Laboratories keep samples at -80 °C in tubes, racked in lidded boxes. In a full upright freezer, taking out one box from a stack at the back warms all the others. We need a drawer rack that stands on a freezer shelf, so that a person in thick gloves can open one drawer, lift out any one box and leave the rest in the cold.

The boxes have the ANSI/SLAS 1-2004 footprint. They are lifted straight up, pinched by their two short ends. Each drawer carries a paper card, 69 x 35 mm, that can be read with the drawer shut and changed by hand. No drawer may come out by accident when it is pulled straight, but all must come out without tools for cleaning. The rack is thawed, washed, wiped with 70% ethanol and sometimes autoclaved. We expect to need 1,000 racks a year.

| Item | Target or limit |
|---|---|
| Clear place in the freezer | 140 wide, 240 high, 370 mm deep, drawers shut |
| Boxes held | 20 |
| Box | 127.76 x 85.48 mm, each ±0.25; up to 39 mm high; 0.2 kg full |
| Play round a box, for frost | At least 1.5 mm in all, each way |
| Access | Every box lifts out straight up from its open drawer |
| Finger room where the hand pulls | At least 15 mm deep |
| Force to open a full drawer, no frost | At most 10 N |
| Pull on a drawer that is frozen in | 100 N without damage |
| Empty mass | At most 5 kg |
| Temperature | -80 °C in use, 121 °C in the autoclave |

---

## Twenty boxes in a 140 x 240 x 370 place

With their long side across, boxes fit one wide and four deep. Turned the other way, only two fit in the depth. Twenty boxes therefore need five layers of four.

The sheet and the gaps share what is left:

- **Width:** 140 - 127.76 leaves 12 mm for play, tray, frame and sliding gaps.
- **Depth:** four pockets with 2.3 to 3.3 mm of play take 354 mm with their dividers. About 16 mm remains for the front, handle, back and whatever holds an open drawer.
- **Height:** five bays at a pitch of 46.9 mm plus one sheet make 235 mm.

The loads are small. A drawer has about 56 cm³ of steel, 0.44 kg; with four boxes it weighs 1.24 kg, or 12 N. The hard case is the 100 N tug on a frozen drawer.

## Choices that the space decides

| Choice | Taken | Alternative | Why it loses |
|---|---|---|---|
| Layers | Five | Six | 240 / 6 = 40 mm; a 39 mm box and two 0.5 mm sheets leave no gap |
| Slide | Tray on a plain shelf | Telescopic runners | Only 6 mm a side beside the box; full-extension runners are about 10 mm thick |
| Support | Full shelf | A ledge on each side | Between top and bottom, nothing would tie the two sides together at the open front |
| Pull | Folding wire handle | Fixed handle | Pockets at minimum play (349 mm), walls (5 mm), 15 mm for a finger and a 3 mm bar make 372 mm |
| Pull | Folding wire handle | Finger hole in the front | The box stands within 4 mm of the front |

Plain sliding also suits the cold: there is no grease to stiffen and no roller to freeze.

## One steel for cold, steam and thaw water

Sheet is bare 304 stainless steel, which stays tough at -80 °C and withstands steam and ethanol. Carbon steel would rust at every worn slide. Aluminium is lighter, but softer, so its sliding faces would wear sooner. The handle is hard-drawn 301, because its stress is too high for soft wire.

Most sheet is 0.5 mm. Uprights, back and lugs are 0.8, drawer fronts 1 and tail plates 1.5 mm.

## A frame of six equal channels

Each shelf is a channel 137.2 mm wide with 14 mm flanges. Five stand upright; the sixth, turned over, is the top. Two uprights and a channel-shaped back lap the flanges outside and bring the width to 138.8 mm. Two spot welds at each corner keep a joint from turning like a hinge.

## Full travel with almost no tail

A box lifts out only when its whole pocket is ahead of the shelf above and of the lugs on the drawer above, which project 2 mm. The drawer therefore travels 359.9 mm, which brings the rear of the last pocket 2.2 mm ahead of the frame's front edge. Were it only level with that edge, a box at the rear of its pocket would catch the lugs and have to be pushed forward first. The tail plate is then still 6.5 mm inside.

Past about half travel the drawer is nose heavy. Its tail rises 0.7 mm and bears on two guides welded under the shelf above. At the stop the hand on the handle carries 12 N x 179 / 380 = about 6 N.

Each guide has a lip at its front, 23 mm wide, hanging 3.5 mm below the shelf above. It overlaps the tail plate by 2.3 mm when the drawer lies flat and by 3.0 mm when the tail is up. A 100 N tug shared by two lips gives at most 50 x 3.25 / (23 x 0.5² / 6) = 170 MPa. If the drawer is tugged askew onto one lip, the stress doubles to about 340 MPa, above the yield of soft 304, and a soft lip may bend. The guides are therefore quarter-hard 304, which yields at about 515 MPa.

To unhook the drawer, the user tilts it about 20 degrees nose up. At 21 degrees the plate stands 45.2 cos 21° + 1.5 sin 21° = 42.7 mm high, and there is 42.9 mm under the lips.

## Pockets that let a box go

The front pocket is 88.8 x 130.6 mm, the others 87.8 x 130.6 mm. The sizes come from a box with a square lower edge, which has to fit between the bends at the floor. In a front pocket of 88 mm it would have only 0.77 mm of play along, because the front wall's foot has the widest bend; in a tray 130 mm wide it would have only 0.99 mm across.

The tray's sides are only 14.5 mm high, so fingers reach the box's ends above them. Their hems turn outward and the dividers are smooth, so nothing inside catches a box's lower rim. Floor openings of 56.3 x 100 mm drain melt water and still leave the box supported at its front and rear.

The front pocket is the lowest: 41.4 mm from the front wall's foot to the stop lips.

## A handle that folds into 5 mm

The handle is a U of 3.5 mm wire hanging from two lugs. The lugs stand 5 mm off the drawer front, which is set 3 mm back, so they project 2 mm from the frame. Raised, the bar leaves 19.4 mm between itself and the label holder.

At 100 N, each side takes 50 N:

- **Wire:** at most 50 x 50 / 4.21 mm³ = 594 MPa, which calls for hard-drawn wire.
- **Lug:** 25 N on each leg, 5 mm from its weld, gives 25 x 5 / 1.17 mm³ = 107 MPa.
- **Front:** 50 x 21.8 / (36.5 x 1² / 6) = 179 MPa. A 0.5 mm front would see four times that and yield.

The label holder sits between the handle's ends. The wire's tips butt on it after 0.5 mm of side play, before the bends can wedge in the lugs.

## Pieces and how they are made

| Piece (count) | Material | Process | What it asks of the shape |
|---|---|---|---|
| Shelf and top (6) | 304, 0.5 | Laser cut, brushed, two brake bends | Inside radius of one thickness |
| Guide (5 right, 5 left) | 304 quarter-hard, 0.5 | Laser cut, brushed, brake bends | Flat head for two welds |
| Upright (2) | 304, 0.8 | Laser cut, brushed | Rounded corners |
| Back (1) | 304, 0.8 | Laser cut, brushed, two bends | Flanges that lap the shelves |
| Drawer tray (5) | 304, 0.5 | Laser cut, brushed, hemmed, folded | Openings clear of the bends |
| End wall (5) | 304, 1 | Laser cut, three bends, tumbled | Tabs clear of the foot's bend |
| Tail plate (5) | 304, 1.5 | Laser cut, two bends, tumbled | Tabs outside the tray |
| Divider (20) | 304, 0.5 | Progressive die, brushed | One plain bend |
| Label holder (5) | 304, 0.5 | Laser cut, folded on a multi-slide, tumbled | Mitred lips, open top for the mandrel |
| Lug (10) | 304, 0.8 | Blanked from strip, formed on a multi-slide | Bends across the grain |
| Handle (5) | 301 wire, 3.5 | CNC wire bender, tumbled | Inside radius of one wire |

At 20,000 and 10,000 a year, dividers and lugs repay their tools. The large pieces number 1,000 to 6,000 and stay on the laser and brake. Only sheet, strip and wire are bought; there are no bought components.

## Order of assembly

1. Spot weld two guides under the top and under every shelf but the lowest.
2. Set the shelves and top in a spacing fixture with the back; weld the back, then both uprights.
3. Weld the end wall, tail plate and dividers to each tray, and the label holder to the end wall.
4. Lay the handle on the front and weld the lugs over its ends.
5. Clean and passivate.
6. Hook each drawer under its lips, nose up, and slide it home.

## Check against the brief

| Target | Verdict |
|---|---|
| 140 x 240 x 370 place | Met: 138.8 x 235 x 369.2 mm, over the lugs. The 1.2 mm left in the width and 0.8 mm in the depth are still to be checked with the tolerances of bends and welds |
| 20 boxes | Met: 5 drawers x 4 pockets |
| Box 39 mm high | Met: 41.4 mm at the lowest pocket |
| Play of 1.5 mm | Met between the walls: 2.59 mm across and 2.07 mm along for the largest box. At the floor, if its lower edge is square, met only as drawn, by less than bends and welds vary; their tolerances are to be worked out. Across, 130.6 - 1 - 128.01 = 1.59 mm. Along, 88.8 - 1.5 - 85.73 = 1.57 mm in the front pocket and 87.8 - 0.5 - 85.73 = 1.57 mm in the others, to be gauged once the dividers are welded |
| Every box lifts out | Not shown yet: the rear of the last pocket comes 2.2 mm ahead of the frame, 0.2 mm past the lugs of the drawer above, to be gauged on welded drawers. Half a degree nose down takes back 43 sin 0.5° = 0.4 mm, so more travel or lower lugs must be found |
| Finger room 15 mm | Met with the handle raised: 19.4 mm. Missed for raising it: it hangs only 0.45 mm off the front, too little for a thick glove to get behind. The bar needs a small loop of thin stainless cable that such a glove can catch, beside the card's window; it must bend flat under the freezer's door and aside for boxes from the drawer below. How it passes the 0.45 mm behind the bar is to be worked out. A stiff tab could stand out only 1 mm beyond the bar before it passed the lugs |
| Opening force 10 N | To be tested, with the latch asked for below; 12 N x 0.4 friction = 5 N, which leaves 5 N for the latch. Past half travel this holds only if the hand also lifts the nose. Pulled level, the drawer pries between shelf and guides: at 270 mm, 12 x (1 + 2 x 89 / 96) x 0.4 = 14 N, a miss. The buyer is to be asked whether users may lift as they pull; if not, the slide must change |
| 100 N pull | To be tested: the stresses above stay below yield in a straight pull, but the welds, and a drawer that breaks loose onto its stop, are unproven |
| Mass 5 kg | Met: about 546 cm³ of steel, 4.29 kg |
| -80 to 121 °C | To be tested with frost; the steels expand nearly alike, and the tightest running gap is 0.2 mm a side, between the tail plate's tabs and the shelf's bend radii. Repeated washing and autoclaving are to be tested too: the welded laps hold water, which must be dried out before it freezes |
| Card 69 x 35 | Met for writing within the 52 x 26 mm window: read when shut; changed with the drawer ajar. The lips hide the rest: they must be narrowed, unless the buyer agrees to the window |
| Retained, removed without tools | Met in a steady, straight pull: the lips overlap the tail by 2.3 mm. Open for a drawer that breaks loose onto them, as above. Removal is met by the tilt, 42.7 mm under 42.9 mm |

The trade-offs, of which I accept only the last two:

- A fully drawn drawer is held by only 6.5 mm. Let go, it should hang 5 to 7 degrees nose down, still to be tested. It must not be leant on or knocked, nor lifted by its nose: from about 9 degrees nose up, its tail can slip off the shelf's front edge and drop clear of the lips. A second catch, released by hand, must hold the tail in at any tilt; it is to be worked out, and may cost width, of which 1.2 mm is left.
- Only friction keeps drawers shut. The rack must be carried level, or they run out to their stops. Each needs a latch that closes by itself and that a glove can open within 10 N, the drawer's friction included; it too is to be worked out.
- The pockets are too loose to position boxes for a robot.
- Bleach pits 304 and must be kept off the rack.

## Drawers that can still fall

The catch, the latch and the cable loop are not in the model that follows. All three hold up its release: the catch and latch because a drawer could hurt someone, the loop because a thick glove cannot raise the handle without it.

design.py (build123d, millimetres) builds the pieces and their assembly, and ends with product, the parts list, where each made piece names the folder of its shop programs. Its other words: bodies: what moves as one, the first standing still; joins: how the copies of a body hold; joints: a tree, each at 0 in the pose drawn; after: joints that move first; holds_by: the pair that keeps a setting, or hand, or load; stops: copies that meet at the end of a range; order: each copy with the way it comes from, and how far; show: about six seconds of the product at work; carries: the load of its use; yearly: how many are made in a year; spec: the ratings, loads, sizes and flows of such a product.

FILE: design.py
"""Drawer freezer rack in spot-welded stainless sheet: five drawers, each for four SBS boxes."""
from math import cos, radians, sin

from build123d import *


# Stock. But for the lugs' crowns, sheet is bent to an inside radius of one thickness.
MATERIAL, WIRE_MATERIAL = "stainless steel 304", "stainless spring steel 301"  # the wire is hard drawn
GUIDE_MATERIAL = MATERIAL + " quarter hard"  # so that one stop lip can take a whole tug
THIN = 0.5  # shelves, guides, drawers, dividers and label holders
THICK = 0.8  # uprights, back and lugs
END_T = 1  # the wall at a drawer's front end, which takes the handle's pull
TAIL_T = 1.5  # the plate at its tail, which strikes the stops
WIRE = 3.5
CORNER_R = 1.5  # corners of blanks that a hand can meet
DENT_D, DENT_DEPTH = 3, 0.05  # what a welding electrode leaves; the blanks are plain

# Rack
WIDTH, HEIGHT, LEVELS = 138.8, 235, 5
PITCH = (HEIGHT - THIN) / LEVELS
RECESS = 3  # of the drawer fronts behind the frame's front edge

# Drawer. Its pockets take boxes to ANSI/SLAS 1-2004 (127.76 x 85.48), with play for frost.
POCKETS, POCKET_L, POCKET_W = 4, 87.8, 130.6
POCKET_PITCH = POCKET_L + THIN
DIVIDER_X = [2 * END_T + POCKET_L + n * POCKET_PITCH for n in range(POCKETS)]  # one behind each pocket; the front pocket is longer by the bend of the end wall's foot
DRAWER_L, DRAWER_W = 363.4, POCKET_W + 2 * THIN  # a tail behind the last pocket stays in the frame, and lets the pocket pass the lugs above
SIDE_X = (2 * END_T, DRAWER_L - 2 * TAIL_T)  # floor and sides lie between the tabs' bends
LOW_H = 14.5  # of the sides
HEM, HEM_LEG = 4 * THIN, 5.5  # thickness of an open hem
WALL_W = POCKET_W - 1.4  # cross walls clear the floor's bends
FOOT, DIVIDER_H = 16, 35
END_H, END_FOOT = 44, 15  # the end wall stands on the floor
TAB_L, TAB_Z, TAB_H = 20, 3.5, 36.5  # its tabs lap the outside of the sides by two spot welds
TAIL_W = DRAWER_W + 2 * TAIL_T + 0.2  # the tail plate is just wider than the hems, so that its round corners lead them in
TAIL_H = PITCH - 2 * THIN - 0.7  # it runs this far under the guides' legs
TAIL_TAB_L, TAIL_TAB_H = 14, 28  # its tabs stand on the shelf close to the flanges, where a hanging drawer bears
HEM_X = (TAB_L + 1, DRAWER_L - TAIL_TAB_L - 1)  # the hems run from tab to tab
OPENING_L, OPENING_W, OPENING_R = POCKET_PITCH - 2 * FOOT, 100, 5  # in the floor
OPENING_X = [x - POCKET_PITCH / 2 for x in DIVIDER_X]

# Frame
FRAME_L = RECESS + DRAWER_L + THICK
SHELF_L, SHELF_W, FLANGE = FRAME_L - 2 * THICK, WIDTH - 2 * THICK, 14
UPRIGHT_W, UPRIGHT_H, NOSE_R = 25, 231, 6
BACK_FLANGE, BACK_Z = 16, 2
WELD_UP = 8  # above a shelf's underside
WELD_Z = [n * PITCH + WELD_UP for n in range(LEVELS)] + [HEIGHT - FLANGE / 2]
UPRIGHT_WELD_X, BACK_WELD_X = (6.5, 18.5), (5.5, 11.5)  # from the front edge; from the rear face

# Guides: two angles over each drawer, whose front ends are its pull-out stop
GUIDE_Y, GUIDE_H, GUIDE_END = SHELF_W / 2 - THIN, 16, 340  # the flange ends ahead of the back
GUIDE_L, GUIDE_LEG = 361.4, 12  # the leg, welded under the shelf above, runs on over the shut drawer's tail
STOP_X = RECESS + END_T + 0.5  # the stop lips hang just behind the shut drawer's front
STOP_W, STOP_H, HEAD_L = 24, 3.5, 20  # a lip, which clears boxes 41.4 high, and the flat head behind it, for two spot welds
LEG_OUTLINE = [(HEAD_L, 2 * THIN), (GUIDE_L, 2 * THIN), (GUIDE_L, GUIDE_LEG), (HEAD_L + STOP_W - GUIDE_LEG, GUIDE_LEG), (HEAD_L, STOP_W)]

# Label holder, for a card of 69 x 35
HOLDER_W, HOLDER_H, HOLDER_Z = 72, 36, 7
LIP, LIP_R, MITRE_GAP = 10, 6, 0.3
LIP_START = HEM / 2 + MITRE_GAP  # a fold ends this far short of the next side
HOLDER_WELDS = [(x, 20) for x in (-15, 15)]

# Handle and its lugs
PIVOT_Z, PIVOT_OUT = 24.5, 2.2  # above the drawer's underside; before its front
HANDLE_W, HANDLE_DROP = 110, 21  # on the wire's centre line
HANDLE_R = 1.5 * WIRE  # hard wire bends no tighter
TIP_Y = HOLDER_W / 2 + 0.5  # the tips butt on the label holder before these wide bends can wedge in the lugs
LUG_L, LUG_W, LUG_R, LUG_Y, LUG_WELD = 30, 11, 4, 44.5, 9
EYE_R, LUG_SLOPE = WIRE / 2 + 0.25, 70
# The lug's middle line: a flat, a root bend, a flank, the crown
ROOT_R, CROWN_R = 1.5 * THICK, EYE_R + THICK / 2
FLANK = (PIVOT_OUT + EYE_R - (ROOT_R + CROWN_R) * (1 - cos(radians(LUG_SLOPE)))) / sin(radians(LUG_SLOPE))
LUG_FLAT = LUG_L / 2 - (ROOT_R + CROWN_R) * sin(radians(LUG_SLOPE)) - FLANK * cos(radians(LUG_SLOPE))

UP = (Align.CENTER, Align.MIN)


def channel(width, height, t):
    """Section of a U that stands on y = 0."""
    with BuildSketch() as section:
        RectangleRounded(width, 2 * height, 2 * t, align=UP)
        offset(amount=-t, mode=Mode.SUBTRACT)
        split(bisect_by=Plane.XZ.offset(-height))
    return section.sketch


def angle(foot, height, t):
    """Section of an L that stands on y = 0, its wall from x = 0 to t and its foot out to x = foot."""
    with BuildSketch() as section:
        with BuildLine():
            FilletPolyline((foot, t / 2), (t / 2, t / 2), (t / 2, height), radius=1.5 * t)
        trace(line_width=t)
    return section.sketch


def hem(face, top, leg):
    """Section of the fold on a thin wall that is smooth on x = face; it turns toward +x."""
    with BuildSketch() as section:
        with BuildLine():
            rim = JernArc((face + THIN / 2, top - HEM / 2), (0, 1), 1.5 * THIN, -180)
            PolarLine(rim @ 1, leg, -90)
        trace(line_width=THIN)
    return section.sketch


def dents(places):
    """The faces of the spot welds at these places."""
    with BuildSketch() as spots:
        with Locations(places):
            Circle(DENT_D / 2)
    return spots.sketch


def make_shelf():
    """Carries and guides a drawer; upside down it is the rack's top."""
    with BuildPart() as shelf:
        with BuildSketch(Plane.YZ):
            add(channel(SHELF_W, FLANGE, THIN))  # a plain floor
        extrude(amount=SHELF_L)
        fillet(shelf.edges().filter_by(Axis.Y).group_by(Axis.Z)[-1], CORNER_R)
    return shelf.part


def make_guide(hand):
    """Lies upside down, its stop lip on x = 0 and its flange on y = 0. hand: 1 to the right of a drawer, -1 to its left."""
    with BuildPart() as guide:
        # Leg and flange
        with BuildSketch(Plane.YZ.offset(HEAD_L)):
            add(angle(GUIDE_LEG, GUIDE_H, THIN))
        extrude(amount=GUIDE_END - HEAD_L)
        fillet(guide.edges().filter_by(Axis.Y).group_by(Axis.Z)[-1], CORNER_R)
        # Head and stop lip
        with BuildSketch(Plane.XZ.offset(-STOP_W)):
            add(angle(HEAD_L, STOP_H, THIN))
        extrude(amount=STOP_W - 2 * THIN)
        fillet(guide.edges().filter_by(Axis.X).filter_by_position(Axis.Z, STOP_H - THIN, STOP_H + THIN), CORNER_R)
        # The leg's whole length; it widens into the head at a slant, so that the tail plate slides onto it
        with BuildSketch():
            Polygon(*LEG_OUTLINE, align=None)
        extrude(amount=THIN)
        if hand > 0:
            mirror(about=Plane.XZ, mode=Mode.REPLACE)
    return guide.part


def make_upright(hand):
    """Lies outer face up, its front edge on x = 0. hand: 1 to the right of the drawers, -1 to their left."""
    with BuildPart() as upright:
        with BuildSketch() as strip:
            with Locations((hand * UPRIGHT_W / 2, 0)):
                Rectangle(UPRIGHT_W, UPRIGHT_H, align=UP)
            for x, radius in (0, NOSE_R), (hand * UPRIGHT_W, CORNER_R):
                fillet(strip.vertices().sort_by_distance((x, UPRIGHT_H))[0], radius)
        extrude(amount=THICK)
        with BuildSketch(Plane.XY.offset(THICK)):
            add(dents([(hand * x, z) for x in UPRIGHT_WELD_X for z in WELD_Z]))
        extrude(amount=-DENT_DEPTH, mode=Mode.SUBTRACT)
    return upright.part


def make_back():
    """Squares the frame and stops the drawers; its rear face is on x = 0."""
    with BuildPart() as back:
        with BuildSketch(Plane.XY.offset(BACK_Z)):
            add(channel(WIDTH, BACK_FLANGE, THICK), rotation=90)  # a plain web
        extrude(amount=HEIGHT - BACK_Z)
        fillet(back.edges().filter_by(Axis.Y).group_by(Axis.X)[0], CORNER_R)
        with BuildSketch(Plane.XZ.offset(WIDTH / 2), Plane.XZ.offset(DENT_DEPTH - WIDTH / 2)):
            add(dents([(-x, z) for x in BACK_WELD_X for z in WELD_Z]))
        extrude(amount=-DENT_DEPTH, mode=Mode.SUBTRACT)
    return back.part


def make_drawer():
    """Floor and low sides of a drawer whose front lies on x = 0. A box is pinched by its ends, above the sides."""
    with BuildPart() as drawer:
        with BuildSketch(Plane.YZ.offset(SIDE_X[0])):
            add(channel(DRAWER_W, LOW_H - HEM / 2, THIN))
        extrude(amount=SIDE_X[1] - SIDE_X[0])
        # The hems turn outward, so that boxes lift out along smooth walls
        with BuildSketch(Plane.YZ.offset(HEM_X[0])):
            add(hem(POCKET_W / 2, LOW_H, HEM_LEG))
            mirror(about=Plane.YZ)
        extrude(amount=HEM_X[1] - HEM_X[0])
        # Floor openings, which drain the pockets
        with BuildSketch():
            with Locations([(x, 0) for x in OPENING_X]):
                RectangleRounded(OPENING_L, OPENING_W, OPENING_R)
        extrude(amount=THIN, mode=Mode.SUBTRACT)
    return drawer.part


def make_end_wall():
    """A drawer's front, its outer face on x = 0."""
    with BuildPart() as wall:
        with BuildSketch(Plane.XZ):
            add(angle(END_FOOT, END_H, END_T))
        extrude(amount=WALL_W / 2, both=True)
        fillet(wall.edges().filter_by(Axis.X).group_by(Axis.Z)[-1], CORNER_R)
        # Tabs
        with BuildSketch(Plane.XY.offset(TAB_Z)):
            add(channel(DRAWER_W + 2 * END_T, TAB_L, END_T), rotation=-90)
        extrude(amount=TAB_H)
        fillet(wall.edges().filter_by(Axis.Y).filter_by_position(Axis.X, TAB_L - END_T, TAB_L + END_T), CORNER_R)
    return wall.part


def make_tail_plate():
    """A drawer's rear, its outer face on x = 0. Its top edge runs under the guides and hooks behind their lips."""
    with BuildPart() as plate:
        with BuildSketch(Plane.YZ):
            Rectangle(TAIL_W - 4 * TAIL_T, TAIL_H, align=UP)
        extrude(amount=TAIL_T)
        fillet(plate.edges().filter_by(Axis.X).group_by(Axis.Z)[-1], CORNER_R)
        # Tabs
        with BuildSketch():
            add(channel(TAIL_W, TAIL_TAB_L, TAIL_T), rotation=-90)
        extrude(amount=TAIL_TAB_H)
        fillet(plate.edges().filter_by(Axis.Y).group_by(Axis.X)[-1], CORNER_R)
    return plate.part


def make_divider():
    """An angle with its foot toward the front; both faces are smooth, so that a box's flange finds nothing to hook."""
    with BuildPart() as divider:
        with BuildSketch(Plane.XZ):
            add(angle(-FOOT, DIVIDER_H, THIN))
        extrude(amount=WALL_W / 2, both=True)
        fillet(divider.edges().filter_by(Axis.Z).group_by(Axis.X)[0], CORNER_R)
        fillet(divider.edges().filter_by(Axis.X).group_by(Axis.Z)[-1], CORNER_R)
    return divider.part


def make_label_holder():
    """A plate on z = 0 with three lips folded over it; the card goes in from +y."""
    edge = HOLDER_W / 2
    x, y = edge - HEM / 2, HEM / 2  # where the folds begin
    with BuildPart() as holder:
        # Plate
        with BuildSketch():
            with Locations((0, LIP_START)):
                Rectangle(2 * x, HOLDER_H - LIP_START, align=UP)
            with Locations((0, y)):
                Rectangle(2 * (edge - LIP_START), MITRE_GAP, align=UP)
        extrude(amount=THIN)
        # Side lips, rounded to lead the card in
        with BuildSketch(Plane.ZX.offset(LIP_START)):
            add(hem(0, edge, LIP - HEM / 2))
            mirror(about=Plane.XZ)
        extrude(amount=HOLDER_H - LIP_START)
        fillet(holder.edges().filter_by(Axis.Z).group_by(Axis.Y)[-1].group_by(Axis.Z)[-1], LIP_R)
        # Bottom lip
        with BuildSketch(Plane.ZY.reverse()):
            add(hem(0, 0, LIP - HEM / 2))
        extrude(amount=edge - LIP_START, both=True)
        # Mitres
        with BuildSketch(Plane.XY.offset(HEM)):
            Polygon((x - MITRE_GAP, y), (x, y + MITRE_GAP), (x - LIP, y + LIP + MITRE_GAP), (x - LIP - MITRE_GAP, y + LIP), align=None)
            mirror(about=Plane.YZ)
        extrude(amount=-THIN, mode=Mode.SUBTRACT)
        with BuildSketch(Plane.XY.offset(THIN)):
            add(dents(HOLDER_WELDS))
        extrude(amount=-DENT_DEPTH, mode=Mode.SUBTRACT)
    return holder.part


def make_lug():
    """A strap on z = 0 whose hump, along x, takes one end of the handle."""
    with BuildPart() as lug:
        with BuildSketch(Plane.YZ):
            with BuildLine():
                flat = PolarLine((-LUG_L / 2, THICK / 2), LUG_FLAT, 0)
                root = JernArc(flat @ 1, flat % 1, ROOT_R, LUG_SLOPE)
                flank = PolarLine(root @ 1, FLANK, LUG_SLOPE)
                JernArc(flank @ 1, flank % 1, CROWN_R, -LUG_SLOPE)
            trace(line_width=THICK)
            mirror(about=Plane.YZ)
        extrude(amount=LUG_W / 2, both=True)
        ends = lug.edges().filter_by(Axis.Z).group_by(Axis.Y)
        fillet(ends[0] + ends[-1], LUG_R)
        with BuildSketch(Plane.XY.offset(THICK)):
            add(dents([(0, -LUG_WELD), (0, LUG_WELD)]))
        extrude(amount=-DENT_DEPTH, mode=Mode.SUBTRACT)
    return lug.part


def make_handle():
    """A wire bail that hangs from the y axis."""
    leg = HANDLE_W / 2
    with BuildPart() as handle:
        with BuildLine(Plane.YZ) as path:
            FilletPolyline((-TIP_Y, 0), (-leg, 0), (-leg, -HANDLE_DROP), (leg, -HANDLE_DROP), (leg, 0), (TIP_Y, 0), radius=HANDLE_R)
        with BuildSketch(Plane.XZ.offset(TIP_Y)):
            Circle(WIRE / 2)
        sweep(path=path.line)
    return handle.part


# Places: each drawer's lower front edge, its front as a plane (x to the right, y up), its handle's axis, and the ceiling of its bay
DRAWERS = [Pos(RECESS, 0, n * PITCH + THIN) for n in range(LEVELS)]
FRONT = Plane((0, 0, 0), x_dir=(0, -1, 0), z_dir=(-1, 0, 0)).location
PIVOTS = [at * Pos(-PIVOT_OUT, 0, PIVOT_Z) for at in DRAWERS]
CEILINGS = [(n + 1) * PITCH for n in range(LEVELS)]

if __name__ == "__main__":
    shelf, right_guide, left_guide = make_shelf(), make_guide(1), make_guide(-1)
    drawer, end_wall, tail_plate, divider = make_drawer(), make_end_wall(), make_tail_plate(), make_divider()
    holder, lug, handle = make_label_holder(), make_lug(), make_handle()
    assembly = Compound(children=[
        *[Pos(0, 0, n * PITCH) * shelf for n in range(LEVELS)],  # Shelf
        Location((0, 0, HEIGHT), (180, 0, 0)) * shelf,  # Shelf-6
        *[Location((STOP_X, -GUIDE_Y, z), (180, 0, 0)) * right_guide for z in CEILINGS],  # Right guide
        *[Location((STOP_X, GUIDE_Y, z), (180, 0, 0)) * left_guide for z in CEILINGS],  # Left guide
        Location((0, -SHELF_W / 2, 0), (90, 0, 0)) * make_upright(1),  # Right upright-1
        Location((0, SHELF_W / 2, 0), (90, 180, 0)) * make_upright(-1),  # Left upright-1
        Pos(FRAME_L, 0, 0) * make_back(),  # Back-1
        *[at * drawer for at in DRAWERS],  # Drawer
        *[at * Pos(0, 0, THIN) * end_wall for at in DRAWERS],  # End wall
        *[at * Location((DRAWER_L, 0, 0), 180) * tail_plate for at in DRAWERS],  # Tail plate
        *[at * Pos(x, 0, THIN) * divider for at in DRAWERS for x in DIVIDER_X],  # Divider
        *[at * FRONT * Pos(0, HOLDER_Z) * holder for at in DRAWERS],  # Label holder
        *[at * FRONT * Pos(x, PIVOT_Z) * lug for at in DRAWERS for x in (-LUG_Y, LUG_Y)],  # Lug
        *[at * handle for at in PIVOTS],  # Handle
    ])


def copies(piece, level, each):
    """Names of the copies of a piece on one drawer."""
    return [f"{piece}-{(level - 1) * each + n + 1}" for n in range(each)]


def guides(level):
    return [f"Right guide-{level}", f"Left guide-{level}"]


def drawer_welds(level):
    """Each piece that is spot welded on in one drawer, and what it is welded to."""
    front = f"End wall-{level}"
    return ([[wall, f"Drawer-{level}"] for wall in (front, f"Tail plate-{level}", *copies("Divider", level, POCKETS))]
            + [[fitting, front] for fitting in (f"Label holder-{level}", *copies("Lug", level, 2))])


def ceiling_steps(level):
    """A shelf gets its guides on the bench, and then goes into the back."""
    return [{"group": f"ceiling {level}", "steps": [{"put": [SHELVES[level]]}, {"put": guides(level), "from": [0, 0, -1], "travel": 20}]},
            {"put": [f"@ceiling {level}"], "from": [-1, 0, 0], "travel": 30}]


def drawer_steps(level):
    """A drawer is finished on the bench, its lugs welded on over the handle's ends, and then hooked and slid in."""
    ahead = {"from": [-1, 0, 0], "travel": 20}
    return [{"group": f"drawer {level}", "steps": [
                {"put": [f"Drawer-{level}"]},
                {"put": [f"End wall-{level}"], **ahead},
                {"put": [f"Tail plate-{level}"], "from": [1, 0, 0], "travel": 20},
                {"put": copies("Divider", level, POCKETS), "from": [0, 0, 1], "travel": PITCH},
                {"put": [f"Label holder-{level}"], **ahead},
                {"put": [f"Handle-{level}"], **ahead},
                {"put": copies("Lug", level, 2), **ahead}]},
            # Its tail goes under the stop lips 20 degrees nose up; only the slide is listed
            {"put": [f"@drawer {level}"], "from": [-1, 0, 0], "travel": FRAME_L + 10}]


NUMBERS = range(1, LEVELS + 1)
SHELVES = [f"Shelf-{n + 1}" for n in range(LEVELS + 1)]  # the last is the top
POSTS = ["Back-1", "Right upright-1", "Left upright-1"]
SHEET_PIECES = ["Shelf", "Right guide", "Left guide", "Right upright", "Left upright", "Back",
                "Drawer", "End wall", "Tail plate", "Divider", "Label holder", "Lug"]
STROKE = RECESS + DRAWER_L - TAIL_T - STOP_X - THIN  # from the back to the lips, where the last pocket is clear
SWING = (-1, 173.5)  # from the drawer's front to the shelf above; on an open drawer it goes on to 181
TWO_OPEN = RECESS + DIVIDER_X[1] + THIN  # travel that clears two pockets; further out the drawer is nose heavy

# Routine work, on the middle drawer
BAR = list((PIVOTS[2] * Pos(0, 0, -HANDLE_DROP)).position)
CARD = list((DRAWERS[2] * Pos(-THIN, 0, HOLDER_Z + HOLDER_H / 2)).position)
BOX = list((DRAWERS[2] * Pos(OPENING_X[-1], 0, (LOW_H + DIVIDER_H) / 2)).position)
HELD = {"grip": "Handle-3", "at": BAR, "hold": SHELVES[-1], "source": "worked"}
SWINGING = {"joint": "swing 3", "by": [["Handle-3", lug] for lug in copies("Lug", 3, 2)], **HELD}
SLIDING = {"joint": "slide 3", "by": [["Drawer-3", "Shelf-3"], "weight of four full boxes"], **HELD}
LOADING = {"mate": "SBS box", "at": BOX, "by": ["weight of the box"], "hold": "Handle-3", "source": "worked"}
DRAG = [[0, 5], [TWO_OPEN, 5], [270, 3.4], [STROKE, 2.6]]  # along the slide; it falls as the hand takes the nose's weight, 6 N at the stop

product = {
    "name": "Drawer freezer rack for 20 SBS boxes",
    "yearly": 1000,
    "pieces": {name: {"folder": name.lower().replace(" ", "_"), "material": material, "finish": "stainless steel"}
               for name, material in {**dict.fromkeys(SHEET_PIECES, MATERIAL), "Right guide": GUIDE_MATERIAL, "Left guide": GUIDE_MATERIAL, "Handle": WIRE_MATERIAL}.items()},
    "bodies": {"frame": SHELVES + POSTS + [guide for n in NUMBERS for guide in guides(n)],
               **{f"drawer {n}": [f"Drawer-{n}", *(piece for piece, _ in drawer_welds(n))] for n in NUMBERS},
               **{f"handle {n}": [f"Handle-{n}"] for n in NUMBERS}},
    # All welds are resistance spot welds through lapped sheet
    "joins": [[post, shelf, "weld"] for post in POSTS for shelf in SHELVES]
             + [[guide, SHELVES[n], "weld"] for n in NUMBERS for guide in guides(n)]
             + [[*pair, "weld"] for n in NUMBERS for pair in drawer_welds(n)],
    # Friction alone keeps a drawer shut. Let go at its stop, it hangs by its tail plate; for cleaning it is tilted nose up there and unhooked
    "joints": [{"name": f"slide {n}", "type": "slide", "on": "frame", "moves": f"drawer {n}", "at": list(at.position),
                "axis": [-1, 0, 0], "range": [0, STROKE],
                "after": {f"swing {n}": 90}}  # the handle is raised to be gripped, but locks nothing when it hangs
               for n, at in enumerate(DRAWERS, 1)]
              + [{"name": f"swing {n}", "type": "hinge", "on": f"drawer {n}", "moves": f"handle {n}", "at": list(at.position),
                  "axis": [0, 1, 0], "range": SWING, "holds_by": "hand"} for n, at in enumerate(PIVOTS, 1)],
    "stops": [{"joint": f"slide {n}", "at": 0, "between": [f"Tail plate-{n}", "Back-1"]} for n in NUMBERS]
             + [{"joint": f"slide {n}", "at": STROKE, "between": [f"Tail plate-{n}", guide]} for n in NUMBERS for guide in guides(n)]
             + [{"joint": f"swing {n}", "at": SWING[0], "between": [f"Handle-{n}", f"End wall-{n}"]} for n in NUMBERS]
             + [{"joint": f"swing {n}", "at": SWING[1], "between": [f"Handle-{n}", SHELVES[n]]} for n in NUMBERS],
    # A fixture spaces the shelves until the uprights are welded on
    "order": [{"put": ["Back-1"]},
              {"put": [SHELVES[0]], "from": [-1, 0, 0], "travel": 30},
              *[step for n in NUMBERS for step in ceiling_steps(n)],
              {"put": ["Right upright-1"], "from": [0, -1, 0], "travel": 20},
              {"put": ["Left upright-1"], "from": [0, 1, 0], "travel": 20},
              *[step for n in NUMBERS for step in drawer_steps(n)]],
    "show": [{"move": {"swing 3": 90}, "seconds": 0.6}, {"move": {"slide 3": STROKE}, "seconds": 1.5},
             {"move": {"slide 3": 0}, "seconds": 1.2}, {"move": {"swing 3": 0, "swing 5": 90}, "seconds": 0.6},
             {"move": {"slide 5": TWO_OPEN}, "seconds": 1}, {"move": {"slide 5": 0}, "seconds": 0.9},
             {"move": {"swing 5": 0}, "seconds": 0.4}],
    "carries": [{"on": [f"Drawer-{n}"], "newtons": 2 * POCKETS} for n in NUMBERS],  # full boxes of 200 g
    "spec": {
        "size": [369.2, WIDTH, HEIGHT], "grams": 4285,
        "mates": [],
        "wetted": [], "meets": ["water", "ethanol", "autoclave"], "range_c": [-80, 121], "celsius": [-80, 121],
        "loads": [{"on": "Handle-3", "newtons": 100, "way": [-1, 0, 0], "at": BAR}],
        "acts": [
            {"act": "raise handle", **SWINGING, "from": 0, "to": 90, "curve": [[0, 0.005], [45, 0.07], [90, 0.1]]},
            {"act": "drawer", **SLIDING, "from": 0, "to": STROKE, "curve": DRAG},
            {"act": "take box out", **LOADING, "from": 0, "to": 45, "curve": [[0, 2], [45, 2]]},
            {"act": "put box in", **LOADING, "from": 45, "to": 0, "curve": [[45, -2], [0, -2]]},
            {"act": "fit card", "mate": "paper card", "at": CARD, "by": ["weight of the card"], "hold": "Drawer-3", "source": "worked",
             "from": 0, "to": 35, "curve": [[0, -0.005], [35, -0.005]]},
            {"act": "push drawer home", **SLIDING, "from": STROKE, "to": 0, "curve": DRAG[::-1]},
            {"act": "drop handle", **SWINGING, "from": 90, "to": 0, "curve": [[90, -0.08], [45, -0.05], [0, 0]]},
            # The rack is carried level in two hands, one at each end
            {"act": "lift", "mate": "freezer shelf", "grip": SHELVES[-1], "at": [FRAME_L / 2, -SHELF_W / 2, HEIGHT - FLANGE / 2],
             "by": ["weight of the empty rack"], "source": "worked", "from": 0, "to": 50, "curve": [[0, 42], [50, 42]]},
        ],
    },
}
